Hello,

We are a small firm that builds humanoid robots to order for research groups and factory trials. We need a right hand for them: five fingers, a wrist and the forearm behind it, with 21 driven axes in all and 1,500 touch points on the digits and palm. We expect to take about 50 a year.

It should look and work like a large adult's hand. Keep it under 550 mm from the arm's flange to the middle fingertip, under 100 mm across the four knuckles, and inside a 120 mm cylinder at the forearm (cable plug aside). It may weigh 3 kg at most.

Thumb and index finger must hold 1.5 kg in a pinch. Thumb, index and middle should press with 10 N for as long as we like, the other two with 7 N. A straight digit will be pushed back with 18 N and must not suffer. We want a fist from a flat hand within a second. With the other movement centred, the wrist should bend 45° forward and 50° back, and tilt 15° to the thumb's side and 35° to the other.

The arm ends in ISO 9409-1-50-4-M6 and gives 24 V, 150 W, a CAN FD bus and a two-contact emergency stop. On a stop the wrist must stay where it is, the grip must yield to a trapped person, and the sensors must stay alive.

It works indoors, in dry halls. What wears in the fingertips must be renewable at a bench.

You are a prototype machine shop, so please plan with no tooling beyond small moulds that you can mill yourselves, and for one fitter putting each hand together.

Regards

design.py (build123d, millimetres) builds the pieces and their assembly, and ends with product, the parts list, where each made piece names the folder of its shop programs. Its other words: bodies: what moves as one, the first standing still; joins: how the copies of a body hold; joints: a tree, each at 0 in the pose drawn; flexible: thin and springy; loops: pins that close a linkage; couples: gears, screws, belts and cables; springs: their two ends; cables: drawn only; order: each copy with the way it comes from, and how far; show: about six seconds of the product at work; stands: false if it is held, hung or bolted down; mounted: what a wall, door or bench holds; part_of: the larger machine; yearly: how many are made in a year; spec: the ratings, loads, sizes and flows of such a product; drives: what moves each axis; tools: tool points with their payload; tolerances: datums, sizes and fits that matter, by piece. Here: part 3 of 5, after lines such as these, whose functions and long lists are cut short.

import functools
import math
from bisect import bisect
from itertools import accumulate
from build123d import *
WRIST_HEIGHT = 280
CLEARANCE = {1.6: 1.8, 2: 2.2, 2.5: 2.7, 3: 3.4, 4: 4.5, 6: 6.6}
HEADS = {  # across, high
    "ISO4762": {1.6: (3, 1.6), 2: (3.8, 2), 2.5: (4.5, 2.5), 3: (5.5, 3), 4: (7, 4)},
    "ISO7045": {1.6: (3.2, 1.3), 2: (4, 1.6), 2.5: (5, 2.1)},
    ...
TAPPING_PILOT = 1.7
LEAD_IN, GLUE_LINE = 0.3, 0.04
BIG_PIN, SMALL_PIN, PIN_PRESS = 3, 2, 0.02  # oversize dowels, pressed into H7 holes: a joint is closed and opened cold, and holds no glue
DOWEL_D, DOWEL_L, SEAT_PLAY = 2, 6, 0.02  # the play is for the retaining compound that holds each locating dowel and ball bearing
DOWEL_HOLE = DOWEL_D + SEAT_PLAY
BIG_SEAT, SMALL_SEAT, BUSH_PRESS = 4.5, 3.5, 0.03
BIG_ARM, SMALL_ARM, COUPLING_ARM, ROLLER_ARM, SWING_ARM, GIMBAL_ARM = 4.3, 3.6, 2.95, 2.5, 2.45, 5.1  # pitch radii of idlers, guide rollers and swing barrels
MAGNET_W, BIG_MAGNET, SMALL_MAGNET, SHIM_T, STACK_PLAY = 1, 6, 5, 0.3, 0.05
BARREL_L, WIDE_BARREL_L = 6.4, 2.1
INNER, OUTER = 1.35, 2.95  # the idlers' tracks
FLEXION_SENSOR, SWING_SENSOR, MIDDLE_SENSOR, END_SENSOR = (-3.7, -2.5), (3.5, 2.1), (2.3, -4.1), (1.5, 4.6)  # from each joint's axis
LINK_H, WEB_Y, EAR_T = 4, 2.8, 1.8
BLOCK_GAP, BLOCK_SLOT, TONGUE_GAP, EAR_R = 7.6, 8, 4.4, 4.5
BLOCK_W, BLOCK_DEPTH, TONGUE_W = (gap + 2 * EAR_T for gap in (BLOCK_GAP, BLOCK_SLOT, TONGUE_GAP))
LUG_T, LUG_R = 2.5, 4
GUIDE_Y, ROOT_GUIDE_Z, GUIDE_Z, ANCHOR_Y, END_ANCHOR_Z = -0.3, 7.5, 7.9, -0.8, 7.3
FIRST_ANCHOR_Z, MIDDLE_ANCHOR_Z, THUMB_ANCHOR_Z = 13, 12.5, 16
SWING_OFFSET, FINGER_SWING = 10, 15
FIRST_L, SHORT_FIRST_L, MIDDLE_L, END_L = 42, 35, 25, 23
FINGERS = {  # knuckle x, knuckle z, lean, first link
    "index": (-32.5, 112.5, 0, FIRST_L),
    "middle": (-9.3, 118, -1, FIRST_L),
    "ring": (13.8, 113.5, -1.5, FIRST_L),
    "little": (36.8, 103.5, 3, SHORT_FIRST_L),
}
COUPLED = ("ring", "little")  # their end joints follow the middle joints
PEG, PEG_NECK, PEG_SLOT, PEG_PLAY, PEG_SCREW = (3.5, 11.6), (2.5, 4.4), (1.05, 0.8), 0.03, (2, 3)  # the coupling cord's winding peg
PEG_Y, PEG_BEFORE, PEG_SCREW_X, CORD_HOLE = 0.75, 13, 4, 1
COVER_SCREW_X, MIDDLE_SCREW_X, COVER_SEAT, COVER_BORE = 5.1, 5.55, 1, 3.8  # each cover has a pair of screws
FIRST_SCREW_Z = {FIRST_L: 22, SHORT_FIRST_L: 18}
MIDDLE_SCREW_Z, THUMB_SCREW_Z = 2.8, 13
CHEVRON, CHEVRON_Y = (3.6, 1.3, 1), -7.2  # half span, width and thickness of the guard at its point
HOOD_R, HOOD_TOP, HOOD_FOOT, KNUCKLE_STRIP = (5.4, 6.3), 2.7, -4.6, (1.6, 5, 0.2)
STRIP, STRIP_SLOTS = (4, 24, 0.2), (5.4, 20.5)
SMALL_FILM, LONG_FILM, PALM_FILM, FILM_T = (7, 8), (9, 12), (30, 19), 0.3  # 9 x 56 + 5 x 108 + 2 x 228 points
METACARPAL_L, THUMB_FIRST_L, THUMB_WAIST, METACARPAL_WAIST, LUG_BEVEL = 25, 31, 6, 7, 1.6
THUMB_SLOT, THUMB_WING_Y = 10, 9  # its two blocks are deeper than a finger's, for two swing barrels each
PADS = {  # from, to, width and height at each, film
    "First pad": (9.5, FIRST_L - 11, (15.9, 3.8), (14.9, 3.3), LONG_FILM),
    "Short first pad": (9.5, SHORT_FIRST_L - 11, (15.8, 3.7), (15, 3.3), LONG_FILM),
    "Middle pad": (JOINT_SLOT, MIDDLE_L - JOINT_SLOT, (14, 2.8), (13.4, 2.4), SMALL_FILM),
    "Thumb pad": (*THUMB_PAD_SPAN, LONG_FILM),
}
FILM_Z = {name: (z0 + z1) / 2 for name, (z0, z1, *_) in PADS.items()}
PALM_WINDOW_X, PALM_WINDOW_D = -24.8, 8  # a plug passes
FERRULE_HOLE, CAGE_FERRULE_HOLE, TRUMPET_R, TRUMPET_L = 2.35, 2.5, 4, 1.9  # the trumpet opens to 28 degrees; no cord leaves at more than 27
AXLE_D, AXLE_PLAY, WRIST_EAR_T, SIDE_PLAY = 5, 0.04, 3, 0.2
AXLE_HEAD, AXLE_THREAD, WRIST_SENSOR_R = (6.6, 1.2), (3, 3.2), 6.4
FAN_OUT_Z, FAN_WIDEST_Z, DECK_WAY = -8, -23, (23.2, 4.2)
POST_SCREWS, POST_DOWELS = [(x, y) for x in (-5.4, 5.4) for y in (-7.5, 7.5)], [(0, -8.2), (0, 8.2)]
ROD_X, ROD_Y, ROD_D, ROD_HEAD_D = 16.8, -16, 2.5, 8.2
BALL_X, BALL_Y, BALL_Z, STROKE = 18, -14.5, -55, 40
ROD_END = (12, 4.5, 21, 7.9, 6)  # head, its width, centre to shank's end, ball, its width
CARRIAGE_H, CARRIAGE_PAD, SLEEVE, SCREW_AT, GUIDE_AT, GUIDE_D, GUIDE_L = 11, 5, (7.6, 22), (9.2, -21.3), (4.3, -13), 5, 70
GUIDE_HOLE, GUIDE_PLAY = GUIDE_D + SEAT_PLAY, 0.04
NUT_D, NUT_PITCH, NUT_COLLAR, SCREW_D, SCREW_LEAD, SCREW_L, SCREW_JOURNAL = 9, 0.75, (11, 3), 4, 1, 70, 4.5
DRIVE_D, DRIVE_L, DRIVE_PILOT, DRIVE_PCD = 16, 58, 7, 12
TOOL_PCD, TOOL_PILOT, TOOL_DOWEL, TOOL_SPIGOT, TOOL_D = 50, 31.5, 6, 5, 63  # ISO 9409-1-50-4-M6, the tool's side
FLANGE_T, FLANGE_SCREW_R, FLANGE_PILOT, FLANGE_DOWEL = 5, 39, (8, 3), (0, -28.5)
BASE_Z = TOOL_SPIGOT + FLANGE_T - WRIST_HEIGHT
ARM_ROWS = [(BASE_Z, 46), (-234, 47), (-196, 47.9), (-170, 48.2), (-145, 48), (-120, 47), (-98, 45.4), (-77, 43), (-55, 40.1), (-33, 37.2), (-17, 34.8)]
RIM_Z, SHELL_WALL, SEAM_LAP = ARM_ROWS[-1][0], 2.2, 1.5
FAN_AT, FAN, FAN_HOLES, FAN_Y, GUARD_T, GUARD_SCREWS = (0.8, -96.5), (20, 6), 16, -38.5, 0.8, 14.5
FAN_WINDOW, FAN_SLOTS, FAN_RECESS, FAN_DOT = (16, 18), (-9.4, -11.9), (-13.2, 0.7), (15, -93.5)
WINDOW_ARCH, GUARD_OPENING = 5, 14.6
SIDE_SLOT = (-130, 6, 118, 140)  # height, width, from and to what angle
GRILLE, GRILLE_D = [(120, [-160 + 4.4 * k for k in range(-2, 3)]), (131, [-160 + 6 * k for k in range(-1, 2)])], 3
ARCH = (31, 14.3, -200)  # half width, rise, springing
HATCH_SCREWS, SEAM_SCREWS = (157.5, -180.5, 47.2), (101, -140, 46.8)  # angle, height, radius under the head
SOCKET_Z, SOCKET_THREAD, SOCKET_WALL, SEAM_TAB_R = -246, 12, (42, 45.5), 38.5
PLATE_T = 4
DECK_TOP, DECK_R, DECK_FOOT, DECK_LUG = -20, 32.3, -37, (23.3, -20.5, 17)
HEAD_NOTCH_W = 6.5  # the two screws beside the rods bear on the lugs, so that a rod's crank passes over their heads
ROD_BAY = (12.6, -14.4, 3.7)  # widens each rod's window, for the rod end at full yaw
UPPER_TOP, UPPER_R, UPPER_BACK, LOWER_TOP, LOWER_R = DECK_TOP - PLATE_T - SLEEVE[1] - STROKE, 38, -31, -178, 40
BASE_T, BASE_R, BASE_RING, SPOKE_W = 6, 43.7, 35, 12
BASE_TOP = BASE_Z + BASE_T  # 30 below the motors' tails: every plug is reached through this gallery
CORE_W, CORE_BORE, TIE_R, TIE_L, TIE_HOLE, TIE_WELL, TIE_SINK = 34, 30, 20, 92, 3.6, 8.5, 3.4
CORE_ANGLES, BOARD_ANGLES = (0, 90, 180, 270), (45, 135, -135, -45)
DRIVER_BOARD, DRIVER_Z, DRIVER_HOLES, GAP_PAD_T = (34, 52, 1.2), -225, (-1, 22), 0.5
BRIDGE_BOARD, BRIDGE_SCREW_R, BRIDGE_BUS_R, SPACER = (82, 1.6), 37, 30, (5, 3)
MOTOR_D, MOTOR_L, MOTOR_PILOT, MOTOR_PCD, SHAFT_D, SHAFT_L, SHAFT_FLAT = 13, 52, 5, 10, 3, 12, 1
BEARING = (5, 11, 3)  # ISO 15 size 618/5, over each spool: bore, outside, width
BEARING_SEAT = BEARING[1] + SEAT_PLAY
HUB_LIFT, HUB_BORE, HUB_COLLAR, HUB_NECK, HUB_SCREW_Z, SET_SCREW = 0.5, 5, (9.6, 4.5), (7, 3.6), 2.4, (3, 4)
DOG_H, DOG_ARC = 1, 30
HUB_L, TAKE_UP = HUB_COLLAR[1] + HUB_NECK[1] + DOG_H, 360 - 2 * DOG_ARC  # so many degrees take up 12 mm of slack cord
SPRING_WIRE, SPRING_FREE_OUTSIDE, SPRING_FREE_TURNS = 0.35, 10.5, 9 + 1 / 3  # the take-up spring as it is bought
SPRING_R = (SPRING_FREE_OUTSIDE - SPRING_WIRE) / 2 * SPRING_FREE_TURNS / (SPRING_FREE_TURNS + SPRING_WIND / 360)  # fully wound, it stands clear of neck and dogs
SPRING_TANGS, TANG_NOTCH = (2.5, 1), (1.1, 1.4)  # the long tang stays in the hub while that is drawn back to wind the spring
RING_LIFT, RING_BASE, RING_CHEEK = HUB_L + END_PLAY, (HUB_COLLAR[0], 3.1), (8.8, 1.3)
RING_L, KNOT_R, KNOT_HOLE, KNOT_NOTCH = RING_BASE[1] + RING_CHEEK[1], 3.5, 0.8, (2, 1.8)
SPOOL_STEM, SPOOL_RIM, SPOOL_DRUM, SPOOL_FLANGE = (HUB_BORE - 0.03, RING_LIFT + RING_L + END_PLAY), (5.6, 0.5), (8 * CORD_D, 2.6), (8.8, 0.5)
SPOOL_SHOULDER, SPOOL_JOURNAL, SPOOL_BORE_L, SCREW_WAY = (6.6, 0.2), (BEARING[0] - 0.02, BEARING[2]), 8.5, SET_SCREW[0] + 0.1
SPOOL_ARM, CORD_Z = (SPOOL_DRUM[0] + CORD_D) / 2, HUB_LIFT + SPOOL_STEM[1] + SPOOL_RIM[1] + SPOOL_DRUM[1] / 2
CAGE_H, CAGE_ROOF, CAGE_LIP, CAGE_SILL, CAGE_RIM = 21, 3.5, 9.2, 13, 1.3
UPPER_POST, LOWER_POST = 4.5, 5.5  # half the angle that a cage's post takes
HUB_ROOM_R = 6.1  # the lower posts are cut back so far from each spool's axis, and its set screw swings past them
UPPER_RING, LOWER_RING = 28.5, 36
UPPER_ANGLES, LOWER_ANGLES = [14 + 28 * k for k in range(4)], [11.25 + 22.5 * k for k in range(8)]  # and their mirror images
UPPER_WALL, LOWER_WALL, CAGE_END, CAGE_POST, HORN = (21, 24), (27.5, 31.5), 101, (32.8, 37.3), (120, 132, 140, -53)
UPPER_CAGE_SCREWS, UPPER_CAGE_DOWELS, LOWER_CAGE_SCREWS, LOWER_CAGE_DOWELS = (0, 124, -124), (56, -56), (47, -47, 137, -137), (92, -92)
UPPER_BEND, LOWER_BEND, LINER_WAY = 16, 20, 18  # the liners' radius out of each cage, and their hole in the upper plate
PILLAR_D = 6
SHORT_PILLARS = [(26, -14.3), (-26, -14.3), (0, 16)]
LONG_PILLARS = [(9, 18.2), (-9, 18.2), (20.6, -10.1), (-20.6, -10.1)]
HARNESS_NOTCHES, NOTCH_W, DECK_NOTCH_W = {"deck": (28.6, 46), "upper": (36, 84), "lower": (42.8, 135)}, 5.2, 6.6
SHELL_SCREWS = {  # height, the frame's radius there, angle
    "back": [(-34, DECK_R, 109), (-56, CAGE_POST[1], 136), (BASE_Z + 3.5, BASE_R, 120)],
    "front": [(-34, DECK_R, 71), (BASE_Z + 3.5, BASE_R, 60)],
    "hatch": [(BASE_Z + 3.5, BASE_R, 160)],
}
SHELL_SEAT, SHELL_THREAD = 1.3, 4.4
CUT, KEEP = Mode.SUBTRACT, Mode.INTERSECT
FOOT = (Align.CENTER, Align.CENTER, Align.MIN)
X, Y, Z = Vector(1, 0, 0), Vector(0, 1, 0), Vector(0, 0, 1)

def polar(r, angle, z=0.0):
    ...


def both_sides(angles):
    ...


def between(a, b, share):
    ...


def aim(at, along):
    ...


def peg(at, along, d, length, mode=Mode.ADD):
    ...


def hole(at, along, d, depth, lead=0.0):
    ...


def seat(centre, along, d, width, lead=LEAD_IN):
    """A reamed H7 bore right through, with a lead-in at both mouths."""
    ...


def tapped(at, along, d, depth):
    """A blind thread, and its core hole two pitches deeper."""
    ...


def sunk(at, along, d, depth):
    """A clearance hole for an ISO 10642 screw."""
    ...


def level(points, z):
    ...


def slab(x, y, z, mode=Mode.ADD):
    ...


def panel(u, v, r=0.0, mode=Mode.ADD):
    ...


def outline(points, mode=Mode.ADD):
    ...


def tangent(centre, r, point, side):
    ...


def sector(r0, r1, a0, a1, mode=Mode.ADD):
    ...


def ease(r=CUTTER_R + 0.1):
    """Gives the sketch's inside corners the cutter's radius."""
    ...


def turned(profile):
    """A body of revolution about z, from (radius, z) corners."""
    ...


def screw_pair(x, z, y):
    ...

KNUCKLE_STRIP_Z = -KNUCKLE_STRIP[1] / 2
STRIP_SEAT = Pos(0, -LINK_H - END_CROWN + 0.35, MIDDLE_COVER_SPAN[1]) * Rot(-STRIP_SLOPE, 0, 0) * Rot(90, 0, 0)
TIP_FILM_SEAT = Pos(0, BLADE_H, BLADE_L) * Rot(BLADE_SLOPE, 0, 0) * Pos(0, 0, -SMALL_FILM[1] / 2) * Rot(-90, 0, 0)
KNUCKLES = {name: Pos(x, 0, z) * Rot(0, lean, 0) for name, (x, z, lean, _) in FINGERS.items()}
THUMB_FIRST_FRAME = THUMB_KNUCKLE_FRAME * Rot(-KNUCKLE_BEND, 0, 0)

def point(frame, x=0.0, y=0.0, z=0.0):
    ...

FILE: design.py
def make_carriage():
    """Bronze; its long sleeve takes the rod's moment on the guide, and its ends stop on deck and plate. Both are alike: the left one lies upside down."""
    face, r, inner, front = BALL_X - ROD_END[4] / 2, NUT_COLLAR[0] / 2, 0.3, GUIDE_AT[1] + 4
    with BuildPart() as carriage:
        for flat, height in ((face - 1, CARRIAGE_H), (face, CARRIAGE_PAD)):
            with BuildSketch():
                outline([(flat, SCREW_AT[1]), (flat, BALL_Y + 3.5), (8, front), (inner, front), (inner, -15), tangent(SCREW_AT, r, (inner, -15), 1)])
                with Locations(SCREW_AT):
                    Circle(r)
                ease(3.1)
            extrude(amount=height / 2, both=True)
        peg((*GUIDE_AT, -SLEEVE[1] / 2), Z, *SLEEVE)
        peg((*SCREW_AT, -CARRIAGE_H), Z, NUT_D, 2 * CARRIAGE_H, CUT)
        seat((*GUIDE_AT, 0), Z, GUIDE_D + GUIDE_PLAY, SLEEVE[1])
        tapped((face, BALL_Y, 0), -X, 3, 5.2)
    return carriage.part


# ---------------------------------------------------------------- Forearm
def tier_places(ring, angles, top, turn):
    """Each gearmotor's frame on its plate's top face; the face screws lie along the frame's x."""
    return [Pos(polar(ring, a, top)) * Rot(0, 0, turn - a) for a in both_sides(angles)]


UPPER_MOTORS, LOWER_MOTORS = tier_places(UPPER_RING, UPPER_ANGLES, UPPER_TOP, 90), tier_places(LOWER_RING, LOWER_ANGLES, LOWER_TOP, 0)
DRIVE_PLACES = {side: Pos(side * SCREW_AT[0], SCREW_AT[1], UPPER_TOP) for side in (1, -1)}
MOTOR_SCREW_SINK = 1.8


def winding(angle, top):
    """On which side a cord leaves its spool: the one on which its liner passes the pillars."""
    return math.copysign(1, angle) * (-1 if top == UPPER_TOP and abs(angle) > UPPER_ANGLES[0] else 1)


def harness_notch(name, z, depth, width=NOTCH_W):
    r, angle = HARNESS_NOTCHES[name]
    with BuildSketch(Plane.XY.offset(z)) as notch:
        with Locations(polar(r + 5, angle)):
            SlotCenterToCenter(10, width, rotation=90 - angle)
    extrude(notch.sketch, amount=-depth, mode=CUT)


def cord_line(angle, top, r):
    """A point on a tendon's run from its spool straight toward the forearm's axis."""
    ring = UPPER_RING if top == UPPER_TOP else LOWER_RING
    return polar(r, angle + winding(angle, top) * math.degrees(math.asin(SPOOL_ARM / ring)), top + CORD_Z)


def inward(at):
    return -Vector(at.X, at.Y).normalized()


def face_screws(places, pcd, z=0.0):
    return [point(place, x, 0, z) for place in places for x in (-pcd / 2, pcd / 2)]


def motor_seats(places):
    hole([point(place) for place in places], -Z, MOTOR_PILOT, PLATE_T)
    hole(face_screws(places, MOTOR_PCD), -Z, CLEARANCE[1.6], PLATE_T)
    hole(face_screws(places, MOTOR_PCD), -Z, 3.3, MOTOR_SCREW_SINK)


def shell_screws(*names):
    return [(z, r, side * a) for name in names for z, r, a in SHELL_SCREWS[name] for side in (1, -1)]


def shell_threads(low, high):
    spots = [(z, r, a) for z, r, a in shell_screws(*SHELL_SCREWS) if low < z < high]
    tapped([polar(r, a, z) for z, r, a in spots], [polar(-1, a) for _, _, a in spots], 2, SHELL_THREAD)


def on_wall(wall, angles, z):
    return [polar(sum(wall) / 2, a, z) for a in angles]


GUIDES, BALL_SCREWS = ([(side * x, y) for side in (1, -1)] for x, y in (GUIDE_AT, SCREW_AT))


def make_wrist_deck():
    under = DECK_TOP - PLATE_T
    with BuildPart() as deck:
        with BuildSketch(Plane.XY.offset(DECK_TOP)):
            Circle(DECK_R)
            for side in (1, -1):
                panel((side * 2.6, side * DECK_WAY[0]), (-DECK_WAY[1], DECK_WAY[1]), 2.1, CUT)
                panel((side * 12.3, side * 23.2), (-20, -6.3), 2.6, CUT)
                with Locations((side * ROD_BAY[0], ROD_BAY[1])):
                    Circle(ROD_BAY[2], mode=CUT)
            with Locations(*SHORT_PILLARS[:2]):
                Rectangle(2 * HEAD_NOTCH_W, HEAD_NOTCH_W, mode=CUT)
        extrude(amount=-PLATE_T)
        with BuildSketch(Plane.XY.offset(under)):
            for side in (1, -1):
                panel((side * DECK_LUG[0], side * 40), DECK_LUG[1:])
            Circle(DECK_R, mode=KEEP)
            with Locations(SHORT_PILLARS[2]):
                Circle(3.5)
        extrude(amount=DECK_FOOT - under)
        harness_notch("deck", DECK_TOP, DECK_TOP - DECK_FOOT, DECK_NOTCH_W)
        hole(level(SHORT_PILLARS, DECK_TOP), -Z, CLEARANCE[3], DECK_TOP - DECK_FOOT)
        sunk(level(POST_SCREWS, under), Z, 2.5, PLATE_T)
        seat(level(POST_DOWELS, under + PLATE_T / 2), Z, DOWEL_HOLE, PLATE_T, 0.2)
        seat(level(GUIDES, under + PLATE_T / 2), Z, GUIDE_HOLE, PLATE_T)
        seat(level(BALL_SCREWS, under + PLATE_T / 2), Z, BIG_SEAT, PLATE_T, 0.2)
        shell_threads(DECK_FOOT, DECK_TOP)
    return deck.part


def make_upper_plate():
    """Cut back behind the fan. Each screw drive slides into its slot with its nut on."""
    middle = UPPER_TOP - PLATE_T / 2
    with BuildPart() as plate:
        with BuildSketch(Plane.XY.offset(UPPER_TOP)):
            Circle(UPPER_R)
            Circle(LINER_WAY / 2, mode=CUT)
            panel((-UPPER_R, UPPER_R), (-50, UPPER_BACK), mode=CUT)
            with Locations(*[(x, y - 10) for x, y in BALL_SCREWS]):
                SlotCenterToCenter(20, DRIVE_PILOT + SEAT_PLAY, rotation=90, mode=CUT)
        extrude(amount=-PLATE_T)
        harness_notch("upper", UPPER_TOP, PLATE_T)
        motor_seats(UPPER_MOTORS)
        hole(face_screws(DRIVE_PLACES.values(), DRIVE_PCD), -Z, CLEARANCE[2], PLATE_T)
        seat(level(GUIDES, middle), Z, GUIDE_HOLE, PLATE_T)
        sunk(level(LONG_PILLARS, UPPER_TOP), -Z, 3, PLATE_T)
        hole(level(SHORT_PILLARS, UPPER_TOP), -Z, CLEARANCE[3], PLATE_T)
        hole(on_wall(CAGE_POST, UPPER_CAGE_SCREWS, UPPER_TOP), -Z, 2.5, PLATE_T)
        seat(on_wall(CAGE_POST, UPPER_CAGE_DOWELS, middle), Z, DOWEL_HOLE, PLATE_T, 0.2)
    return plate.part


def make_lower_plate():
    """Leads and cooling air pass between its rim and the shells, and through its middle."""
    under = LOWER_TOP - PLATE_T
    with BuildPart() as plate:
        with BuildSketch(Plane.XY.offset(LOWER_TOP)):
            Circle(LOWER_R)
            Circle(CORE_BORE / 2, mode=CUT)
        extrude(amount=-PLATE_T)
        motor_seats(LOWER_MOTORS)
        sunk(level(LONG_PILLARS, under), Z, 3, PLATE_T)
        hole([polar(TIE_R, a, LOWER_TOP) for a in CORE_ANGLES], -Z, 3, PLATE_T)
        hole(on_wall(LOWER_WALL, LOWER_CAGE_SCREWS, LOWER_TOP), -Z, 2.5, PLATE_T)
        seat(on_wall(LOWER_WALL, LOWER_CAGE_DOWELS, under + PLATE_T / 2), Z, DOWEL_HOLE, PLATE_T, 0.2)
    return plate.part


def cage_holes(ring, angles, top, wall, screws, dowels):
    """A bearing's seat over each spool, and a ferrule's hole before it. The spool's own hole runs on down the wall, which so clears the cord ring."""
    seats = [polar(ring, a, top + CAGE_H) for a in both_sides(angles)]
    hole(seats, -Z, BEARING_SEAT, BEARING[2], 0.2)
    hole(seats, -Z, CAGE_LIP, CAGE_H - CAGE_SILL)
    spots = [cord_line(a, top, wall[1]) for a in both_sides(angles)]
    hole(spots, [inward(at) for at in spots], CAGE_FERRULE_HOLE, wall[1] - wall[0] + 0.5)
    hole(screws, Z, CLEARANCE[2.5], CAGE_H)
    hole(dowels, Z, DOWEL_HOLE, 4, 0.2)


def make_upper_cage():
    """A horseshoe on posts: its roof carries the spools' bearings, its wall the liners, its two horns the back shell."""
    roof, (foot, horn, end, crest) = UPPER_TOP + CAGE_H - CAGE_ROOF, HORN
    with BuildPart() as cage:
        with BuildSketch(Plane.XY.offset(roof)):
            sector(UPPER_WALL[0], CAGE_POST[1], -CAGE_END, CAGE_END)
            sector(*CAGE_POST, -end, end)
            with Locations(*[polar(UPPER_RING, a) for a in both_sides(UPPER_ANGLES[-1:])]):
                Circle(BEARING_SEAT / 2 + CAGE_RIM)
            ease(2.2)
        extrude(amount=CAGE_ROOF)
        with BuildSketch(Plane.XY.offset(roof)):
            sector(*UPPER_WALL, -CAGE_END, CAGE_END)
        extrude(amount=UPPER_TOP + CAGE_SILL - roof)
        with BuildSketch(Plane.XY.offset(UPPER_TOP)):
            for a in (UPPER_CAGE_SCREWS[0], *UPPER_CAGE_DOWELS):
                sector(*CAGE_POST, a - UPPER_POST, a + UPPER_POST)
            for side in (1, -1):
                sector(*CAGE_POST, side * foot, side * end)
        extrude(amount=roof - UPPER_TOP)
        with BuildSketch(Plane.XY.offset(UPPER_TOP + CAGE_H)):
            for side in (1, -1):
                sector(*CAGE_POST, side * horn, side * end)
        extrude(amount=crest - UPPER_TOP - CAGE_H)
        harness_notch("upper", roof + CAGE_ROOF, CAGE_ROOF)
        cage_holes(UPPER_RING, UPPER_ANGLES, UPPER_TOP, UPPER_WALL, on_wall(CAGE_POST, UPPER_CAGE_SCREWS, UPPER_TOP), on_wall(CAGE_POST, UPPER_CAGE_DOWELS, UPPER_TOP))
        for z, r, a in shell_screws("back"):
            if r == CAGE_POST[1]:
                hole(polar(r, a, z), polar(-1, a), 2, r - CAGE_POST[0] + 0.2)
    return cage.part


def make_lower_cage():
    """A ring on six posts. It is open all round, so that a key reaches every hub's set screw."""
    roof = LOWER_TOP + CAGE_H - CAGE_ROOF
    with BuildPart() as cage:
        with BuildSketch(Plane.XY.offset(roof)):
            Circle(LOWER_RING + BEARING_SEAT / 2 + CAGE_RIM)
            Circle(LOWER_WALL[0], mode=CUT)
        extrude(amount=CAGE_ROOF)
        with BuildSketch(Plane.XY.offset(roof)):
            Circle(LOWER_WALL[1])
            Circle(LOWER_WALL[0], mode=CUT)
        extrude(amount=LOWER_TOP - roof)
        with BuildSketch(Plane.XY.offset(LOWER_TOP)):
            Circle(LOWER_RING)
            for a in (*LOWER_CAGE_SCREWS, *LOWER_CAGE_DOWELS):
                sector(20, 40, a - LOWER_POST, a + LOWER_POST, CUT)
            with Locations(*[polar(LOWER_RING, a) for a in both_sides(LOWER_ANGLES)]):
                Circle(HUB_ROOM_R)
        extrude(amount=CAGE_SILL, mode=CUT)
        harness_notch("lower", roof + CAGE_ROOF, CAGE_ROOF)
        cage_holes(LOWER_RING, LOWER_ANGLES, LOWER_TOP, LOWER_WALL, on_wall(LOWER_WALL, LOWER_CAGE_SCREWS, LOWER_TOP), on_wall(LOWER_WALL, LOWER_CAGE_DOWELS, LOWER_TOP))
    return cage.part


SPOOL_STEPS = [SPOOL_STEM, SPOOL_RIM, SPOOL_DRUM, SPOOL_FLANGE, SPOOL_SHOULDER, SPOOL_JOURNAL]
SPOOL_LEVELS = [0, *accumulate(length for _, length in SPOOL_STEPS)]


def tang_notch(depth):
    """Takes one end of the take-up spring."""
    width = TANG_NOTCH[0]
    with BuildSketch() as notch:
        with Locations((-HUB_NECK[0] / 2 - 0.05 - width, 0)):
            SlotOverall(2 * width, width)
    extrude(notch.sketch, amount=depth, mode=CUT)


def dog(z, high, angle):
    """A tooth between the stem and the spring."""
    with BuildSketch(Plane.XY.offset(z)) as tooth:
        sector(HUB_BORE / 2, HUB_NECK[0] / 2, angle - DOG_ARC / 2, angle + DOG_ARC / 2)
    extrude(tooth.sketch, amount=high)


def make_spool():
    """One spindle, fast on the motor's shaft. Its drum lies right under the cage's bearing, which bears five sixths of the cord's pull.
    The drum takes three turns in one layer, of which half always stay on and half work."""
    (r, _), *steps, (end, top) = [(d / 2, z) for (d, _), z0, z1 in zip(SPOOL_STEPS, SPOOL_LEVELS, SPOOL_LEVELS[1:]) for z in (z0, z1)]
    with BuildPart() as spool:
        add(turned([(0, 0), (r - 0.2, 0), (r, 0.2), *steps, (end, top - LEAD_IN), (end - LEAD_IN, top), (0, top)]))
        hole((0, 0, 0), Z, SHAFT_D, SPOOL_BORE_L, 0.2)
        hole((r, 0, HUB_SCREW_Z), -X, SCREW_WAY, r)
    return spool.part


def make_cord_ring():
    """It turns on the spool's stem, under the drum, and the cord's tail is knotted in it. A taut cord holds its dog against the hub's, so a pull is stiff;
    when the cord goes slack, the spring turns the ring on and draws the slack round the drum, also without power."""
    (base, high), cheek, (width, depth) = RING_BASE, RING_CHEEK[0], KNOT_NOTCH
    with BuildPart() as ring:
        add(turned([(0, 0), (base / 2, 0), (base / 2, high), (cheek / 2, high), (cheek / 2, RING_L), (0, RING_L)]))
        hole((0, 0, RING_L), -Z, HUB_BORE, RING_L, 0.2)
        dog(0, -DOG_H, 90)
        with BuildSketch():
            with Locations((0, KNOT_R - 0.55 + width)):
                SlotOverall(2 * width, width, rotation=90)
        extrude(amount=depth, mode=CUT)
        hole((0, KNOT_R, depth), Z, KNOT_HOLE, RING_L)
        tang_notch(TANG_NOTCH[1])
    return ring.part


def make_spool_hub():
    """Its set screw passes through the spool's stem onto the shaft's flat, and clamps all three. The take-up spring stands round its neck."""
    (collar, high), neck, top = HUB_COLLAR, HUB_NECK[0], HUB_L - DOG_H
    with BuildPart() as hub:
        add(turned([(0, 0), (collar / 2, 0), (collar / 2, high), (neck / 2, high), (neck / 2, top), (0, top)]))
        hole((0, 0, 0), Z, HUB_BORE, top)
        dog(top, DOG_H, -90)
        hole((collar / 2, 0, HUB_SCREW_Z), -X, SET_SCREW[0], collar / 2)
        tang_notch(high)
    return hub.part


PILLAR_THREAD = 9


def pillar(length):
    r = PILLAR_D / 2
    with BuildPart() as part:
        add(turned([(0, 0), (r - LEAD_IN, 0), (r, LEAD_IN), (r, length - LEAD_IN), (r - LEAD_IN, length), (0, length)]))
        tapped((0, 0, 0), Z, 3, PILLAR_THREAD)
        tapped((0, 0, length), -Z, 3, PILLAR_THREAD)
    return part.part


def make_short_pillar():
    return pillar(DECK_FOOT - UPPER_TOP)


def make_long_pillar():
    return pillar(UPPER_TOP - PLATE_T - LOWER_TOP)


CORE_TURN = Rot(0, 0, 45)


def make_core():
    """The forearm's spine and the drivers' heat sink; air from the base's vents rises through it. It is fitted turned by 45 degrees."""
    top = LOWER_TOP - PLATE_T
    with BuildPart() as core:
        with BuildSketch(Plane.XY.offset(BASE_TOP)):
            Rectangle(CORE_W, CORE_W)
        extrude(amount=top - BASE_TOP)
        for z, way in ((top, -Z), (BASE_TOP, Z)):
            hole((0, 0, z), way, CORE_BORE, top - BASE_TOP, 0.5)
        for a in CORE_ANGLES:
            hole(polar(TIE_R, a + 45, top), -Z, TIE_HOLE, top - BASE_TOP)
            hole([polar(CORE_W / 2, a, DRIVER_Z + v) for v in DRIVER_HOLES], polar(-1, a), 2, 3)
    return core.part


TIE_RODS = [polar(TIE_R, a, BASE_Z) for a in CORE_ANGLES]
CORE_SPIGOT = 2


def make_base():
    """A ring and four spokes. Its windows let the air in, and take the heads of the arm's screws."""
    with BuildSketch() as wheel:
        Circle(BASE_R)
        Circle(BASE_RING, mode=CUT)
        Rectangle(2 * BASE_RING + 2, SPOKE_W)
        Rectangle(SPOKE_W, 2 * BASE_RING + 2)
        ease(4.2)
    with BuildPart() as base:
        with BuildSketch(Plane.XY.offset(BASE_Z)):
            add(wheel.sketch)
        extrude(amount=BASE_T)
        with BuildSketch(Plane.XY.offset(BASE_TOP)):
            add(wheel.sketch)
            Circle(CORE_BORE / 2 - 0.05, mode=KEEP)
        extrude(amount=CORE_SPIGOT)
        seat((0, 0, BASE_Z + (BASE_T + CORE_SPIGOT) / 2), Z, FLANGE_PILOT[0], BASE_T + CORE_SPIGOT, 0.5)
        hole((*FLANGE_DOWEL, BASE_Z), Z, DOWEL_HOLE, 4, 0.2)
        hole([polar(FLANGE_SCREW_R, a, BASE_Z) for a in BOARD_ANGLES], Z, 4, BASE_T)
        hole(TIE_RODS, Z, CLEARANCE[3], BASE_T)
        hole(TIE_RODS, Z, TIE_WELL, TIE_SINK)
        hole([polar(BRIDGE_SCREW_R, a, BASE_TOP) for a in CORE_ANGLES], -Z, 2.5, BASE_T)
        shell_threads(BASE_Z, BASE_TOP)
    return base.part


FLANGE_Z, FLANGE_POCKET, SPIGOT_PLAY, SPIGOT_LEAD = BASE_Z - FLANGE_T, (24, 7), 0.03, 0.5


def make_arm_flange():
    """The tool's side of ISO 9409-1-50-4-M6: spigot, dowel hole and four clear holes. It is bolted to the arm first,
    and the hand is then set on its pilot and held by four screws that stand outside the arm's own flange."""
    spigot, pilot, pilot_h = (TOOL_PILOT - SPIGOT_PLAY) / 2, (FLANGE_PILOT[0] - SPIGOT_PLAY) / 2, FLANGE_PILOT[1]
    with BuildPart() as flange:
        with BuildSketch(Plane.XY.offset(FLANGE_Z)):
            Circle(TOOL_D / 2)
            for a in BOARD_ANGLES[:2]:
                SlotCenterToCenter(2 * FLANGE_SCREW_R, 10, rotation=a)
            ease(6.2)
        extrude(amount=FLANGE_T)
        add(turned([(0, -WRIST_HEIGHT), (spigot - SPIGOT_LEAD, -WRIST_HEIGHT), (spigot, SPIGOT_LEAD - WRIST_HEIGHT), (spigot, FLANGE_Z), (0, FLANGE_Z)]))
        add(turned([(0, BASE_Z), (pilot, BASE_Z), (pilot, BASE_Z + pilot_h), (0, BASE_Z + pilot_h)]))
        hole((0, 0, -WRIST_HEIGHT), Z, *FLANGE_POCKET)
        seat(polar(TOOL_PCD / 2, 0, FLANGE_Z + FLANGE_T / 2), Z, TOOL_DOWEL, FLANGE_T)
        seat((*FLANGE_DOWEL, FLANGE_Z + FLANGE_T / 2), Z, DOWEL_HOLE, FLANGE_T, 0.2)
        for r, d in ((TOOL_PCD / 2, 6), (FLANGE_SCREW_R, 4)):
            hole([polar(r, a, FLANGE_Z) for a in BOARD_ANGLES], Z, CLEARANCE[d], FLANGE_T)
    return flange.part


def make_driver_board():
    with BuildPart() as board:
        with BuildSketch():
            RectangleRounded(*DRIVER_BOARD[:2], 1)
            with Locations(*[(0, v) for v in DRIVER_HOLES]):
                Circle(CLEARANCE[2] / 2, mode=CUT)
        extrude(amount=DRIVER_BOARD[2])
    return board.part


def make_gap_pad():
    """Soft, heat-conducting silicone between a driver board and the core."""
    with BuildPart() as part:
        with BuildSketch():
            RectangleRounded(DRIVER_BOARD[0] - 1, DRIVER_BOARD[1] - 1, 1)
            with Locations(*[(0, v) for v in DRIVER_HOLES]):
                Circle(1.5, mode=CUT)
        extrude(amount=GAP_PAD_T)
    return part.part


def make_bridge_board():
    """A ring round the core's foot."""
    with BuildPart() as board:
        with BuildSketch():
            Circle(BRIDGE_BOARD[0] / 2)
            RectangleRounded(CORE_W + 2, CORE_W + 2, 1, mode=CUT)
            with PolarLocations(BRIDGE_SCREW_R, 4, 45):
                Circle(CLEARANCE[2.5] / 2, mode=CUT)
        extrude(amount=BRIDGE_BOARD[1])
    return board.part


@functools.cache
def arm_body(inset):
    """The forearm's skin, or what lies so far inside it."""
    with BuildPart() as body:
        with BuildSketch(Plane.XZ):
            with BuildLine():
                side = Spline([(r - inset, z) for z, r in ARM_ROWS])
                Polyline(side @ 1, side @ 1 + Y * (1 + inset), (0, RIM_Z + 1 + inset), (0, BASE_Z - 1 - inset), side @ 0 - Y * (1 + inset), side @ 0)
            make_face()
        revolve(axis=Axis.Z)
    return body.part


def arm_radius(z):
    (z0, r0), (z1, r1) = next(pair for pair in zip(ARM_ROWS, ARM_ROWS[1:]) if pair[1][0] >= z)
    return between(r0, r1, (z - z0) / (z1 - z0))


def screw_seat(z, r):
    """The radius at which a shell screw's head bears: 1.3 or 2.3 outside the frame."""
    return r + SHELL_SEAT + (1 if arm_radius(z) - r > 4.5 else 0)


def shell_holes(name):
    spots = shell_screws(name)
    outward = [polar(1, a) for _, _, a in spots]
    hole([polar(r, a, z) for z, r, a in spots], outward, 2.4, 10)
    peg([polar(screw_seat(z, r), a, z) for z, r, a in spots], outward, 4.2, 10, CUT)


def half_shell(name, side, extra=None):
    """One half with its screw bosses; the back half laps over the front one."""
    with BuildPart() as room:
        add(arm_body(SHELL_WALL))
        for z, r, a in shell_screws(name):
            if z > BASE_TOP:
                peg(polar(r, a, z), polar(1, a), 6.4, 10, CUT)
        if extra:
            add(extra, mode=CUT)
    with BuildPart() as lap:
        slab((-60, 60), (-SEAM_LAP - 0.1, 10) if side < 0 else (-10, SEAM_LAP + 0.1), (-WRIST_HEIGHT, 0))
        add(arm_body(SHELL_WALL / 2 + side * 0.1), mode=KEEP if side < 0 else CUT)
    with BuildPart() as shell:
        add(arm_body(0))
        slab((-60, 60), (-side * SEAM_LAP, side * 60), (BASE_Z + 0.2, RIM_Z), KEEP)
        add(room.part, mode=CUT)
        add(lap.part, mode=CUT)
        shell_holes(name)
    return shell.part


def arch(gap):
    half, rise, springing = ARCH
    with BuildSketch(Plane.XZ) as opening:
        with Locations((0, springing)):
            Ellipse(half - gap, rise - gap)
        panel((gap - half, half - gap), (-WRIST_HEIGHT, springing))
    return opening.sketch


def tapping_holes(angle, z, r):
    for a in (angle, -angle):
        hole(polar(44, a, z), polar(1, a), 2.5, 6)
        peg(polar(r, a, z), polar(1, a), 4.5, 3, CUT)


def fan_screws(y):
    return [(FAN_AT[0] + u * FAN_HOLES / 2, y, FAN_AT[1] + v * FAN_HOLES / 2) for u in (-1, 1) for v in (-1, 1)]


def make_back_shell():
    fan_x, fan_z = FAN_AT
    with BuildPart() as frame:
        slab((fan_x - 11.4, fan_x + 11.4), (-50, FAN_Y - GUARD_T), (fan_z - 18, fan_z + 18))
    with BuildPart() as recesses:  # beside the fan's window, and round each outer row of vents
        slab((FAN_RECESS[0], fan_x), (-50, -30), (fan_z - FAN_WINDOW[1] / 2, fan_z + FAN_WINDOW[1] / 2))
        angle, heights = GRILLE[0]
        for a in (angle, -angle):
            with BuildSketch(Plane(polar(40, a, sum(heights) / len(heights)), x_dir=Z, z_dir=polar(1, a))):
                RectangleRounded(heights[-1] - heights[0] + GRILLE_D + 1.4, GRILLE_D + 1.4, 1)
            extrude(amount=10)
        add(arm_body(FAN_RECESS[1]), mode=CUT)
    with BuildPart() as shell:
        add(half_shell("back", -1, frame.part))
        add(recesses.part, mode=CUT)
        peg(fan_screws(FAN_Y), -Y, 3.8, GUARD_T + 1.6, CUT)
        with BuildSketch(Plane.XZ.offset(30)) as window:
            with Locations(FAN_AT):
                Rectangle(*FAN_WINDOW)
            fillet(window.vertices().sort_by(lambda corner: corner.X + corner.Y)[-1], WINDOW_ARCH)
            with Locations(*[(x, fan_z) for x in FAN_SLOTS]):
                Rectangle(1.3, FAN_WINDOW[1] - 1)
            with Locations(FAN_DOT):
                Circle(0.7)
        extrude(amount=30, mode=CUT)
        for z in (fan_z - GUARD_SCREWS, fan_z + GUARD_SCREWS):
            hole((fan_x, FAN_Y - GUARD_T, z), -Y, TAPPING_PILOT, 3.8)
        z, width, a0, a1 = SIDE_SLOT
        for side in (1, -1):
            with BuildSketch(Plane.XY.offset(z)):  # a ramp that opens into a vent at its outer end
                outline([polar(r, side * a) for r, a in ((43, a0), (43, a0 + 4), (46.2, a0 + 4), (46.6, a0 + 13), (47, a1), (55, a1), (55, a0))])
            extrude(amount=width / 2, both=True, mode=CUT)
        for screws in (HATCH_SCREWS, SEAM_SCREWS):
            tapping_holes(*screws)
        vents = [(side * a, height) for side in (1, -1) for a, heights in GRILLE for height in heights]
        hole([polar(44, a, height) for a, height in vents], [polar(1, a) for a, _ in vents], GRILLE_D, 6)
        extrude(arch(0), amount=60, mode=CUT)
    return shell.part


def make_front_shell():
    """Carries the socket, and two tabs for the back shell's screws.."""
    angle, z, _ = SEAM_SCREWS
    with BuildPart() as boss:
        peg((0, SOCKET_WALL[0], SOCKET_Z), Y, 20, 10)
        with BuildSketch(Plane.XY.offset(z)):
            for side in (1, -1):
                sector(SEAM_TAB_R, 50, side * 78, side * 87)
        extrude(amount=4, both=True)
    with BuildPart() as tabs:
        with BuildSketch(Plane.XY.offset(z)):
            for side in (1, -1):
                sector(SEAM_TAB_R, 50, side * 85, side * (angle + 5))
        extrude(amount=4, both=True)
        add(arm_body(SHELL_WALL + 0.1), mode=KEEP)
    with BuildPart() as shell:
        add(half_shell("front", 1, boss.part))
        add(tabs.part)
        hole([polar(SEAM_TAB_R - 1, a, z) for a in (angle, -angle)], [polar(1, a) for a in (angle, -angle)], TAPPING_PILOT, 10)
        hole((0, SOCKET_WALL[0], SOCKET_Z), Y, SOCKET_THREAD + 0.3, 10)
        peg((0, SOCKET_WALL[1], SOCKET_Z), Y, 18.5, 5, CUT)
    return shell.part


def make_hatch():
    """Fills the arch over the gallery; its rim lies behind the back shell."""
    angle, height, _ = HATCH_SCREWS
    with BuildPart() as room:
        add(arm_body(SHELL_WALL + 1.7))
        for side in (1, -1):
            peg(polar(41.3, side * angle, height), polar(1, side * angle), 5, 10, CUT)
        peg((0, 0, BASE_TOP + 0.3), -Z, 2 * BASE_R, 20)
    with BuildPart() as rebate:
        slab((-60, 60), (-60, 0), (-WRIST_HEIGHT, -150))
        add(arm_body(SHELL_WALL + 0.05), mode=CUT)
        extrude(arch(0.6), amount=70, mode=CUT)
    with BuildPart() as hatch:
        add(arm_body(0.6))
        with BuildSketch(Plane.XZ):
            panel((-ARCH[0] - 1.5, ARCH[0] + 1.5), (BASE_TOP + 1, height + 4), 3)
            panel((0.6 - ARCH[0], ARCH[0] - 0.6), (BASE_Z + 0.2, height))
        extrude(amount=60, mode=KEEP)
        add(rebate.part, mode=CUT)
        add(room.part, mode=CUT)
        shell_holes("hatch")
        for side in (1, -1):
            hole(polar(40, side * angle, height), polar(1, side * angle), TAPPING_PILOT, 10)
    return hatch.part


def make_fan_guard():
    with BuildPart() as guard:
        with BuildSketch():
            RectangleRounded(FAN[0] + 2.4, 2 * GUARD_SCREWS + 6, 2)
            with BuildSketch(mode=CUT):
                Circle(GUARD_OPENING / 2)
                Circle(1.4, mode=CUT)
                Rectangle(1, 20, mode=CUT)
                Rectangle(20, 1, mode=CUT)
            with GridLocations(FAN_HOLES, FAN_HOLES, 2, 2):
                Circle(CLEARANCE[1.6] / 2, mode=CUT)
            with GridLocations(0, 2 * GUARD_SCREWS, 1, 2):
                Circle(1.2, mode=CUT)
        extrude(amount=GUARD_T)
    return guard.part


# ---------------------------------------------------------------- Bought parts
def make_screw(standard, d, length):
    with BuildPart() as screw:
        peg((0, 0, 0), -Z, d, length)
        top = 0
        if standard == "ISO10642":
            across, high = HEADS[standard][d]
            add(turned([(0, 0), (across / 2, 0), (d / 2, -high), (0, -high)]))
        elif standard != "ISO4026":
            across, top = HEADS[standard][d]
            edge = top * (0.1 if standard == "ISO4762" else 0.45)
            add(turned([(0, 0), (across / 2, 0), (across / 2, top - edge), (across / 2 - edge, top), (0, top)]))
        with BuildSketch(Plane.XY.offset(top)):
            RegularPolygon(d * 0.35 if top else d * 0.25, 6)
        extrude(amount=-0.45 * d, mode=CUT)
    return screw.part


def make_nut(d, across, high):
    with BuildPart() as nut:
        with BuildSketch():
            RegularPolygon(across / 2, 6, major_radius=False)
            Circle(d / 2, mode=CUT)
        extrude(amount=high)
    return nut.part


def make_pin(d, length):
    r, edge = d / 2, d / 10
    return turned([(0, 0), (r - edge, 0), (r, edge), (r, length - edge), (r - edge, length), (0, length)])


def make_tie_rod():
    with BuildPart() as rod:
        peg((0, 0, 0), -Z, 3, TIE_L)
    return rod.part


def make_ring(bore, outside, z0, z1):
    return turned([(bore / 2, z0), (outside / 2, z0), (outside / 2, z1), (bore / 2, z1)])


def make_inner_ring():
    bore, outside, width = BEARING
    return make_ring(bore, between(bore, outside, 0.32), 0, width)


def make_outer_ring():
    bore, outside, width = BEARING
    return make_ring(between(bore, outside, 0.32) + 0.08, outside, 0, width)


def make_magnet(bore, outside):
    return make_ring(bore, outside, -MAGNET_W / 2, MAGNET_W / 2)


SPRING_ENDS = (HUB_COLLAR[1] + 0.1, HUB_L)


def spring_tips(hand):
    """In the hub's frame: the tang in the hub's notch, and the one in the cord ring's."""
    return polar(SPRING_R, -90, SPRING_ENDS[0] - SPRING_TANGS[0]), polar(SPRING_R, hand * TAKE_UP / 2 - 90, SPRING_ENDS[1] + SPRING_TANGS[1])


def make_take_up_spring(hand):
    """As fitted and fully wound, at its smallest diameter."""
    with BuildPart() as spring:
        add(make_ring(2 * SPRING_R - SPRING_WIRE, 2 * SPRING_R + SPRING_WIRE, *SPRING_ENDS))
        for tip, way, length in zip(spring_tips(hand), (Z, -Z), SPRING_TANGS):
            peg(tip, way, SPRING_WIRE - 0.02, length + SPRING_WIRE)
    return spring.part


def make_tile(width, length, thick):
    with BuildPart() as part:
        Box(width, length, thick, align=FOOT)
    return part.part


def make_axle():
    """A low-head shoulder screw; its origin is under the head."""
    (head, high), (thread, length), shoulder = AXLE_HEAD, AXLE_THREAD, WRIST_EAR_T + SIDE_PLAY
    with BuildPart() as axle:
        add(turned([(0, high), (head / 2 - 0.3, high), (head / 2, high - 0.3), (head / 2, 0), (AXLE_D / 2, 0), (AXLE_D / 2, -shoulder),
                    (thread / 2, -shoulder), (thread / 2, -shoulder - length), (0, -shoulder - length)]))
        with BuildSketch(Plane.XY.offset(high)):
            RegularPolygon(1.25, 6, major_radius=False)
        extrude(amount=-2, mode=CUT)
    return axle.part

def motor_case(d, length, gearhead, pilot, shaft, pcd, thread):
    """Gearhead, motor and encoder in line below the mounting face (z = 0)."""
    r, encoder = d / 2, length - 6
    with BuildPart() as case:
        add(turned([(shaft / 2 + 0.02, -6), (shaft / 2 + 0.02, 1.5), (pilot / 2 - 0.01, 1.5), (pilot / 2 - 0.01, 0), (r, 0), (r, -gearhead), (r - 0.3, -gearhead), (r - 0.3, -gearhead - 1),
                    (r, -gearhead - 1), (r, -encoder), (r - 0.4, -encoder), (r - 0.4, -length), (0, -length), (0, -6)]))
        for x in (-pcd / 2, pcd / 2):
            hole((x, 0, 0), -Z, thread, 5)
    return case.part


def make_gearmotor():
    return motor_case(MOTOR_D, MOTOR_L, 20, MOTOR_PILOT, SHAFT_D, MOTOR_PCD, 1.6)


def make_gearmotor_shaft():
    with BuildPart() as shaft:
        peg((0, 0, -6), Z, SHAFT_D, SHAFT_L + 6)
        slab((SHAFT_FLAT, 3), (-3, 3), (PLATE_T, SHAFT_L), CUT)
    return shaft.part


def make_screw_drive():
    return motor_case(DRIVE_D, DRIVE_L, 18, DRIVE_PILOT, SCREW_D, DRIVE_PCD, 2)


def make_ball_screw():
    """Its outer end is a journal."""
    r, end = SCREW_D / 2, SCREW_L - SCREW_JOURNAL
    return turned([(0, -6), (r, -6), (r, end), (BIG_PIN / 2, end), (BIG_PIN / 2, SCREW_L), (0, SCREW_L)])


def make_ball_nut():
    """A threaded nose and a collar with two flats."""
    (collar, high), half = NUT_COLLAR, CARRIAGE_H / 2
    with BuildPart() as nut:
        peg((0, 0, -half - high), Z, collar, high)
        slab((-5, 5), (-10, 10), (-10, 0), KEEP)
        peg((0, 0, -half), Z, NUT_D, CARRIAGE_H)
        Cylinder(SCREW_D / 2 + 0.02, 30, mode=CUT)
    return nut.part


def make_rod_end():
    head, width, length, ball, _ = ROD_END
    with BuildPart() as end:
        peg((-width / 2, 0, 0), X, head, width)
        add(turned([(0, 5), (2.2, 5), (2.75, 9), (2.75, length), (0, length)]))
        Sphere(ball / 2 + 0.02, mode=CUT)
        hole((0, 0, length), -Z, ROD_D, 10)
    return end.part


def make_rod_end_ball():
    with BuildPart() as ball:
        Sphere(ROD_END[3] / 2)
        Box(20, 20, ROD_END[4], mode=KEEP)
        Cylinder(1.5, 20, mode=CUT)
    return ball.part


def make_fan():
    size, thick = FAN
    with BuildPart() as fan:
        with BuildSketch():
            RectangleRounded(size, size, 2)
            Circle(9.2, mode=CUT)
            Circle(4.5)
            with PolarLocations(6.8, 7):
                Rectangle(6, 1.2, rotation=25)
            with GridLocations(FAN_HOLES, FAN_HOLES, 2, 2):
                Circle(0.8, mode=CUT)
        extrude(amount=thick)
    return fan.part


def make_palm_grommet():
    r = PALM_WINDOW_D / 2
    return turned([(r - 0.6, -LUG_T), (r + 0.05, -LUG_T), (r + 0.05, 0), (r + 0.6, 0), (r + 0.6, 0.6), (r - 0.6, 0.6)])


def make_socket():
    """M12 panel socket; its origin is the face that bears on the shell."""
    with BuildPart() as socket:
        add(turned([(0, -5), (7.5, -5), (7.5, -2), (9, -2), (9, 0), (SOCKET_THREAD / 2, 0), (SOCKET_THREAD / 2, 7), (0, 7)]))
        with Locations((0, 0, -5)), PolarLocations(3, 8):
            Cylinder(0.5, 5, align=FOOT, mode=CUT)
    return socket.part


# ---------------------------------------------------------------- Where each copy goes, and in what order
UP = Pos(0, 0, WRIST_HEIGHT)
PLACES, SCREWS, TIPS, BRANCHES, BODIES = {}, {}, {}, {}, {"forearm": []}
JOINS, JOINTS, LOOPS, COUPLES, DRIVES, SPRINGS, ORDER, CABLES = [], [], [], [], [], [], [], []


def spot(at):
    return [round(v, 3) for v in Vector(at) + Z * WRIST_HEIGHT]


def listed(way):
    return [round(v, 5) for v in way]


def axes(frame):
    plane = Plane(frame)
    return plane.x_dir, plane.y_dir, plane.z_dir


def place(piece, body, where):
    PLACES.setdefault(piece, []).append(UP * where)
    name = f"{piece}-{len(PLACES[piece])}"
    BODIES.setdefault(body, []).append(name)
    return name


class Bench:
    """The steps of one sub-assembly; body is what its next pieces move with."""

    def __init__(self, name, body):
        self.name, self.body, self.steps = name, body, []

    def step(self, names, way=None, travel=20):
        """way: where it comes from, or a list of moves from its place outward."""
        moves = {} if way is None else {"path": [listed(move) for move in way]} if isinstance(way, list) else {"from": listed(way), "travel": travel}
        self.steps.append({"put": names, **moves})

    def fit(self, piece, where, way=None, travel=20, body=None, **joins):
        name = place(piece, body or self.body, where)
        self.step([name], way, travel)
        JOINS.extend([name, other, how] for how, others in joins.items() for other in ([others] if isinstance(others, str) else others))
        return name

    def take(self, other, way=None, travel=30):
        ORDER.append({"group": other.name, "steps": other.steps})
        self.step(["@" + other.name], way, travel)

    def screws(self, standard, d, length, spots, out, body=None):
        piece = f"{SCREW_NAMES[standard]} {'ST' if standard == 'TAPPING' else 'M'}{d}x{length}"
        SCREWS[piece] = (standard, d, length)
        self.step([place(piece, body or self.body, aim(at, out)) for at in spots], out, length + 3)

    def pin(self, d, length, centre, along, into, body=None):
        return self.fit(f"Pin {d}x{length}", aim(Vector(centre) - along * (length / 2), along), along, length + 8, body, press=into)

    def dowels(self, spots, along, into, out=3):
        for at in spots:
            self.fit("Dowel", aim(Vector(at) + along * (out - DOWEL_L), along), along, DOWEL_L, glue=into)

    def bushes(self, piece, centre, along, width, ears):
        for way in (along, -along):
            self.fit(piece, aim(Vector(centre) + way * (width / 2), way), way, 6, press=ears)

    def bearing(self, face, way, ear, shaft_body):
        """It comes in from way as far as the face, and is bonded in the ear."""
        rings = [place("Bearing outer ring", self.body, aim(face, way)), place("Bearing inner ring", shaft_body, aim(face, way))]
        self.step(rings, way, 8)
        JOINS.append([rings[0], ear, "glue"])

    def sheaves(self, tracks, centre, along, way, body=None):
        """A stack between two ears, held on a slave pin until its own pin pushes that out. Gives the last of them."""
        return [self.fit(piece, aim(centre + along * track, along), way, 14, body) for track, piece in tracks.items()][-1]

    def idlers(self, size, tracks, centre, along, way, body):
        """A joint's magnet is bonded on the middle of its sleeve, with a glue that sets after the pin is in; the idlers go on from both ends. Gives the sleeve."""
        stack = Bench(f"{self.name} idlers", body)
        sleeve = stack.fit(f"{size} sleeve", aim(centre, along))
        stack.fit(f"{size} magnet", aim(centre, along), along, 6, glue=sleeve)
        for track in sorted(tracks, key=abs):
            stack.fit(tracks[track], aim(centre + along * track, along), along * math.copysign(1, track), 6)
        self.take(stack, way, 14)
        return sleeve


SCREW_NAMES = {"ISO4762": "Cap screw", "ISO7045": "Pan screw", "ISO7380": "Button screw", "ISO10642": "Countersunk screw", "ISO4026": "Set screw", "TAPPING": "Tapping screw"}
FOUR_TRACKS, TWO_TRACKS = (-OUTER, -INNER, INNER, OUTER), (-INNER, INNER)
KNUCKLE_STACK, JOINT_STACK = dict.fromkeys(FOUR_TRACKS, "Knuckle idler"), dict.fromkeys(TWO_TRACKS, "Joint idler")
BARRELS = {"Swing barrel": BARREL_L, "Wide barrel": WIDE_BARREL_L, "Gimbal barrel": WIDE_BARREL_L}
ON_PAD = Rot(-90, 0, 0)


def joint(name, on, moves, at, axis, limits=None, kind="hinge"):
    JOINTS.append({"name": name, "type": kind, "on": on, "moves": moves, "at": spot(at), "axis": listed(axis), **({"range": list(limits)} if limits else {})})


def close_joint(bench, d, length, centre, along, cheeks, seat_of_magnet, body):
    JOINS.append([seat_of_magnet, bench.pin(d, length, centre, along, cheeks, body), "press"])


def guides(bench, frame, link, rows, anchor):
    """Rollers on a pin at each of the rows, and the bare pin round which cords are spliced."""
    x, y, _ = axes(frame)
    for at, tracks in rows.items():
        bench.sheaves({**dict.fromkeys(tracks, "Guide roller"), 0: "Guide sleeve"}, point(frame, 0, *at), x, -y)
        bench.pin(BIG_PIN, 12 if tracks == FOUR_TRACKS else 10, point(frame, 0, *at), x, link)
    bench.pin(SMALL_PIN, 12 if FOUR_TRACKS in rows.values() else 10, point(frame, 0, *anchor), x, link)


def branch(body, frame, points):
    """A tab of a digit's flexible circuit, from its trunk to a sensor."""
    BRANCHES.setdefault(body.split()[0], []).append([(body, point(frame, *at)) for at in points])


def sensor(bench, frame, at, inward, ear, tab):
    """Potted in its hole in an ear, flush with the inner face and beside the joint's magnet."""
    way = point(frame, *inward) - point(frame)
    bench.fit("Angle sensor", aim(point(frame, *at), -way), way, 2, glue=ear)
    branch(bench.body, frame, tab)


def skin(bench, name, frame, link):
    front, z = axes(frame)[1], FILM_Z[name]
    bench.fit("Long film" if PADS[name][-1] == LONG_FILM else "Small film", frame * Pos(0, LINK_H, z) * ON_PAD, front, 8, glue=link)
    tabs = {"Thumb pad": [(0, 2.3, z - 1.5)], "Middle pad": [(0, -3.3, z - 3), (0, GUIDE_Y, z - 1.7), (0, 1.7, z - 0.9)]}
    branch(bench.body, frame, [*tabs.get(name, [(0, -2.3, z - 0.6), (0, 0, z)]), (0, WEB_Y + 0.3, z), (0, LINK_H - 0.1, z)])
    bench.fit(name, frame, front, 8, glue=link)


def cover(bench, piece, frame, screw, body, depth=LINK_H, screw_l=4):
    back = -axes(frame)[1]
    name = bench.fit(piece, frame, back, 16, body)
    bench.screws("ISO7045", 1.6, screw_l, [point(frame, *at) for at in screw_pair(*screw, -depth - COVER_SEAT)], back, body)
    return name


def swing_magnet_y(slot):
    return slot / 2 - STACK_PLAY - SHIM_T - MAGNET_W / 2


def fit_block(body, frame, base_body, link_body, barrels=("Swing barrel",)):
    """A block with its bushes, sensors, barrels (from the back), idlers and magnets; gives the bench, the swing's magnet and the flexion's sleeve.
    The swing's pin comes from the back, and so carries its magnet onto the shim at the sensor's ear."""
    x, y, z = axes(frame)
    bench, swing, thumb = Bench(body, body), point(frame, 0, 0, -SWING_OFFSET), body.startswith("thumb")
    ears, slot = bench.fit("Thumb block" if thumb else "Knuckle block", frame), THUMB_SLOT if thumb else BLOCK_SLOT
    sensor(bench, frame, (-BLOCK_GAP / 2, *FLEXION_SENSOR), X, ears, [(-0.5, -4.4, 0.6), (-0.5, -4.8, -1.2), (-2.2, -4.3, -2.6), (-3.62, -4.1, -2.8)])
    across, up = SWING_SENSOR[0], SWING_SENSOR[1] - SWING_OFFSET
    from_back = [] if thumb else [(0, -3.6, -4.6), (0.3, 0, -5.8), (1.6, 2.9, -6.2)]
    sensor(bench, frame, (across, slot / 2, up), -Y, ears, [*from_back, (across, slot / 2 - 0.2, up)])
    bench.bushes("Knuckle bush", swing, y, slot + 2 * EAR_T, ears)
    bench.bushes("Knuckle bush", point(frame), x, BLOCK_W, ears)
    ends = accumulate(BARRELS[name] + STACK_PLAY for name in barrels)
    stack = {end - slot / 2 - BARRELS[name] / 2: name for name, end in zip(barrels, ends)}
    stack.update({swing_magnet_y(slot) + (MAGNET_W + SHIM_T) / 2: "Swing shim", swing_magnet_y(slot): "Swing magnet"})
    magnet, sleeve = bench.sheaves(stack, swing, y, -z, base_body), bench.idlers("Knuckle", KNUCKLE_STACK, point(frame), x, z, link_body)
    if not thumb:
        hood = bench.fit("Knuckle hood", frame, -y, 6, glue=ears)
        bench.fit("Knuckle flat cable", frame * Pos(0, -HOOD_R[1], KNUCKLE_STRIP_Z) * Rot(90, 0, 0), -y, 4, glue=hood)
    return bench, magnet, sleeve


def fit_end(digit, frame, fork_body):
    x, y, z = axes(frame)
    bench, face = Bench(f"{digit} end", f"{digit} end link"), -TONGUE_GAP / 2
    link = bench.fit("End link", frame)
    sensor(bench, frame, (face, *END_SENSOR), X, link, [(-0.5, 1.7, 5), (face + 0.2, *END_SENSOR)])
    bench.bushes("Joint bush", point(frame), x, TONGUE_W, link)
    bench.pin(SMALL_PIN, 8, point(frame, 0, ANCHOR_Y, END_ANCHOR_Z), x, link)
    bench.fit("Small film", frame * TIP_FILM_SEAT, y, 8, glue=link)
    branch(bench.body, frame, [(0, 1.6, END_ANCHOR_Z + 0.5), (0, 2.4, END_ANCHOR_Z + 1.9)])
    tip = bench.fit({"thumb": "Thumb tip", "little": "Little fingertip"}.get(digit, "Fingertip"), frame, z, 15, snap=link)
    TIPS[digit] = tip, spot(point(frame, 0, 3, END_L - 6)), listed(-y)
    return bench, bench.idlers("Joint", JOINT_STACK, point(frame), x, -z, fork_body)


def fit_finger(name):
    root, length = KNUCKLES[name], FINGERS[name][3]
    short = "Short first" if length == SHORT_FIRST_L else "First"
    middle, end = root * Pos(0, 0, length), root * Pos(0, 0, length + MIDDLE_L)
    x, y, z = axes(root)
    block_body, first_body, middle_body, end_body = (f"{name} {part}" for part in ("block", "first link", "middle link", "end link"))
    knuckle, swing, flexion = fit_block(block_body, root, "palm", first_body)
    tip, end_sleeve = fit_end(name, end, middle_body)

    outer = Bench(f"{name} middle", middle_body)
    link = outer.fit("Middle link", middle)
    guides(outer, middle, link, {(GUIDE_Y, GUIDE_Z): TWO_TRACKS, (GUIDE_Y, MIDDLE_L - GUIDE_Z): TWO_TRACKS}, (GUIDE_Y, MIDDLE_ANCHOR_Z))
    skin(outer, "Middle pad", middle, link)
    outer.take(tip, z, 15)
    close_joint(outer, SMALL_PIN, 12, point(end), x, [link], end_sleeve, middle_body)

    bench, face = Bench(f"{name} finger", first_body), -TONGUE_GAP / 2
    first = bench.fit("Ring first link" if name == "ring" else f"{short} link", root)
    sensor(bench, middle, (face, *MIDDLE_SENSOR), X, first, [(0, -1.9, -4.2), (0, 1.4, -4.5), (face + 0.2, 2.3, -4.4)])
    bench.bushes("Joint bush", point(middle), x, TONGUE_W, first)
    guides(bench, root, first, {(GUIDE_Y, ROOT_GUIDE_Z): FOUR_TRACKS, (GUIDE_Y, length - GUIDE_Z): TWO_TRACKS}, (GUIDE_Y, FIRST_ANCHOR_Z))
    if name in COUPLED:
        at, reach = root * Pos(0, PEG_Y, length - PEG_BEFORE), (PEG[0] - PEG_PLAY) / 2 + PEG_SCREW[1]
        bench.fit("Winding peg", at * Rot(0, 90, 0), x, 18)
        bench.screws("ISO4026", *PEG_SCREW, [point(at, side * PEG_SCREW_X, -reach) for side in (1, -1)], -y)
    skin(bench, f"{short} pad", root, first)
    sleeve = bench.idlers("Joint", {**JOINT_STACK, **({-INNER: "Coupling idler"} if name in COUPLED else {})}, point(middle), x, z, middle_body)
    bench.take(outer, z, 15)
    close_joint(bench, SMALL_PIN, 14, point(middle), x, [link], sleeve, middle_body)
    bench.take(knuckle, -z, 15)
    close_joint(bench, BIG_PIN, 16, point(root), x, [first], flexion, first_body)
    back = cover(bench, f"{short} cover", root, (COVER_SCREW_X, FIRST_SCREW_Z[length]), first_body)
    bench.fit("Arch guard", root * Pos(0, CHEVRON_Y, 0) * Rot(90, 0, 0), -y, 4, glue=back)
    back = cover(bench, "Middle cover", middle, (MIDDLE_SCREW_X, MIDDLE_SCREW_Z), middle_body)
    bench.fit("Bare flat cable" if name == "little" else "Flat cable", middle * STRIP_SEAT * Pos(0, -STRIP[1] / 2 - 0.3, 0), -y, 8, middle_body, glue=back)

    joint(f"{name} swing", "palm", block_body, point(root, 0, 0, -SWING_OFFSET), y, (-FINGER_SWING, FINGER_SWING))
    joint(f"{name} knuckle", block_body, first_body, point(root), -x, (0, 90))
    joint(f"{name} middle joint", first_body, middle_body, point(middle), -x, (0, 110))
    joint(f"{name} end joint", middle_body, end_body, point(end), -x, (0, 90))
    if name in COUPLED:
        COUPLES.append({"follows": f"{name} end joint", "drive": f"{name} middle joint", "ratio": round(COUPLING_ARM / SMALL_ARM, 3), "cable": True})
    return bench, swing


THUMB_END_FRAME = THUMB_FIRST_FRAME * Pos(0, 0, THUMB_FIRST_L)
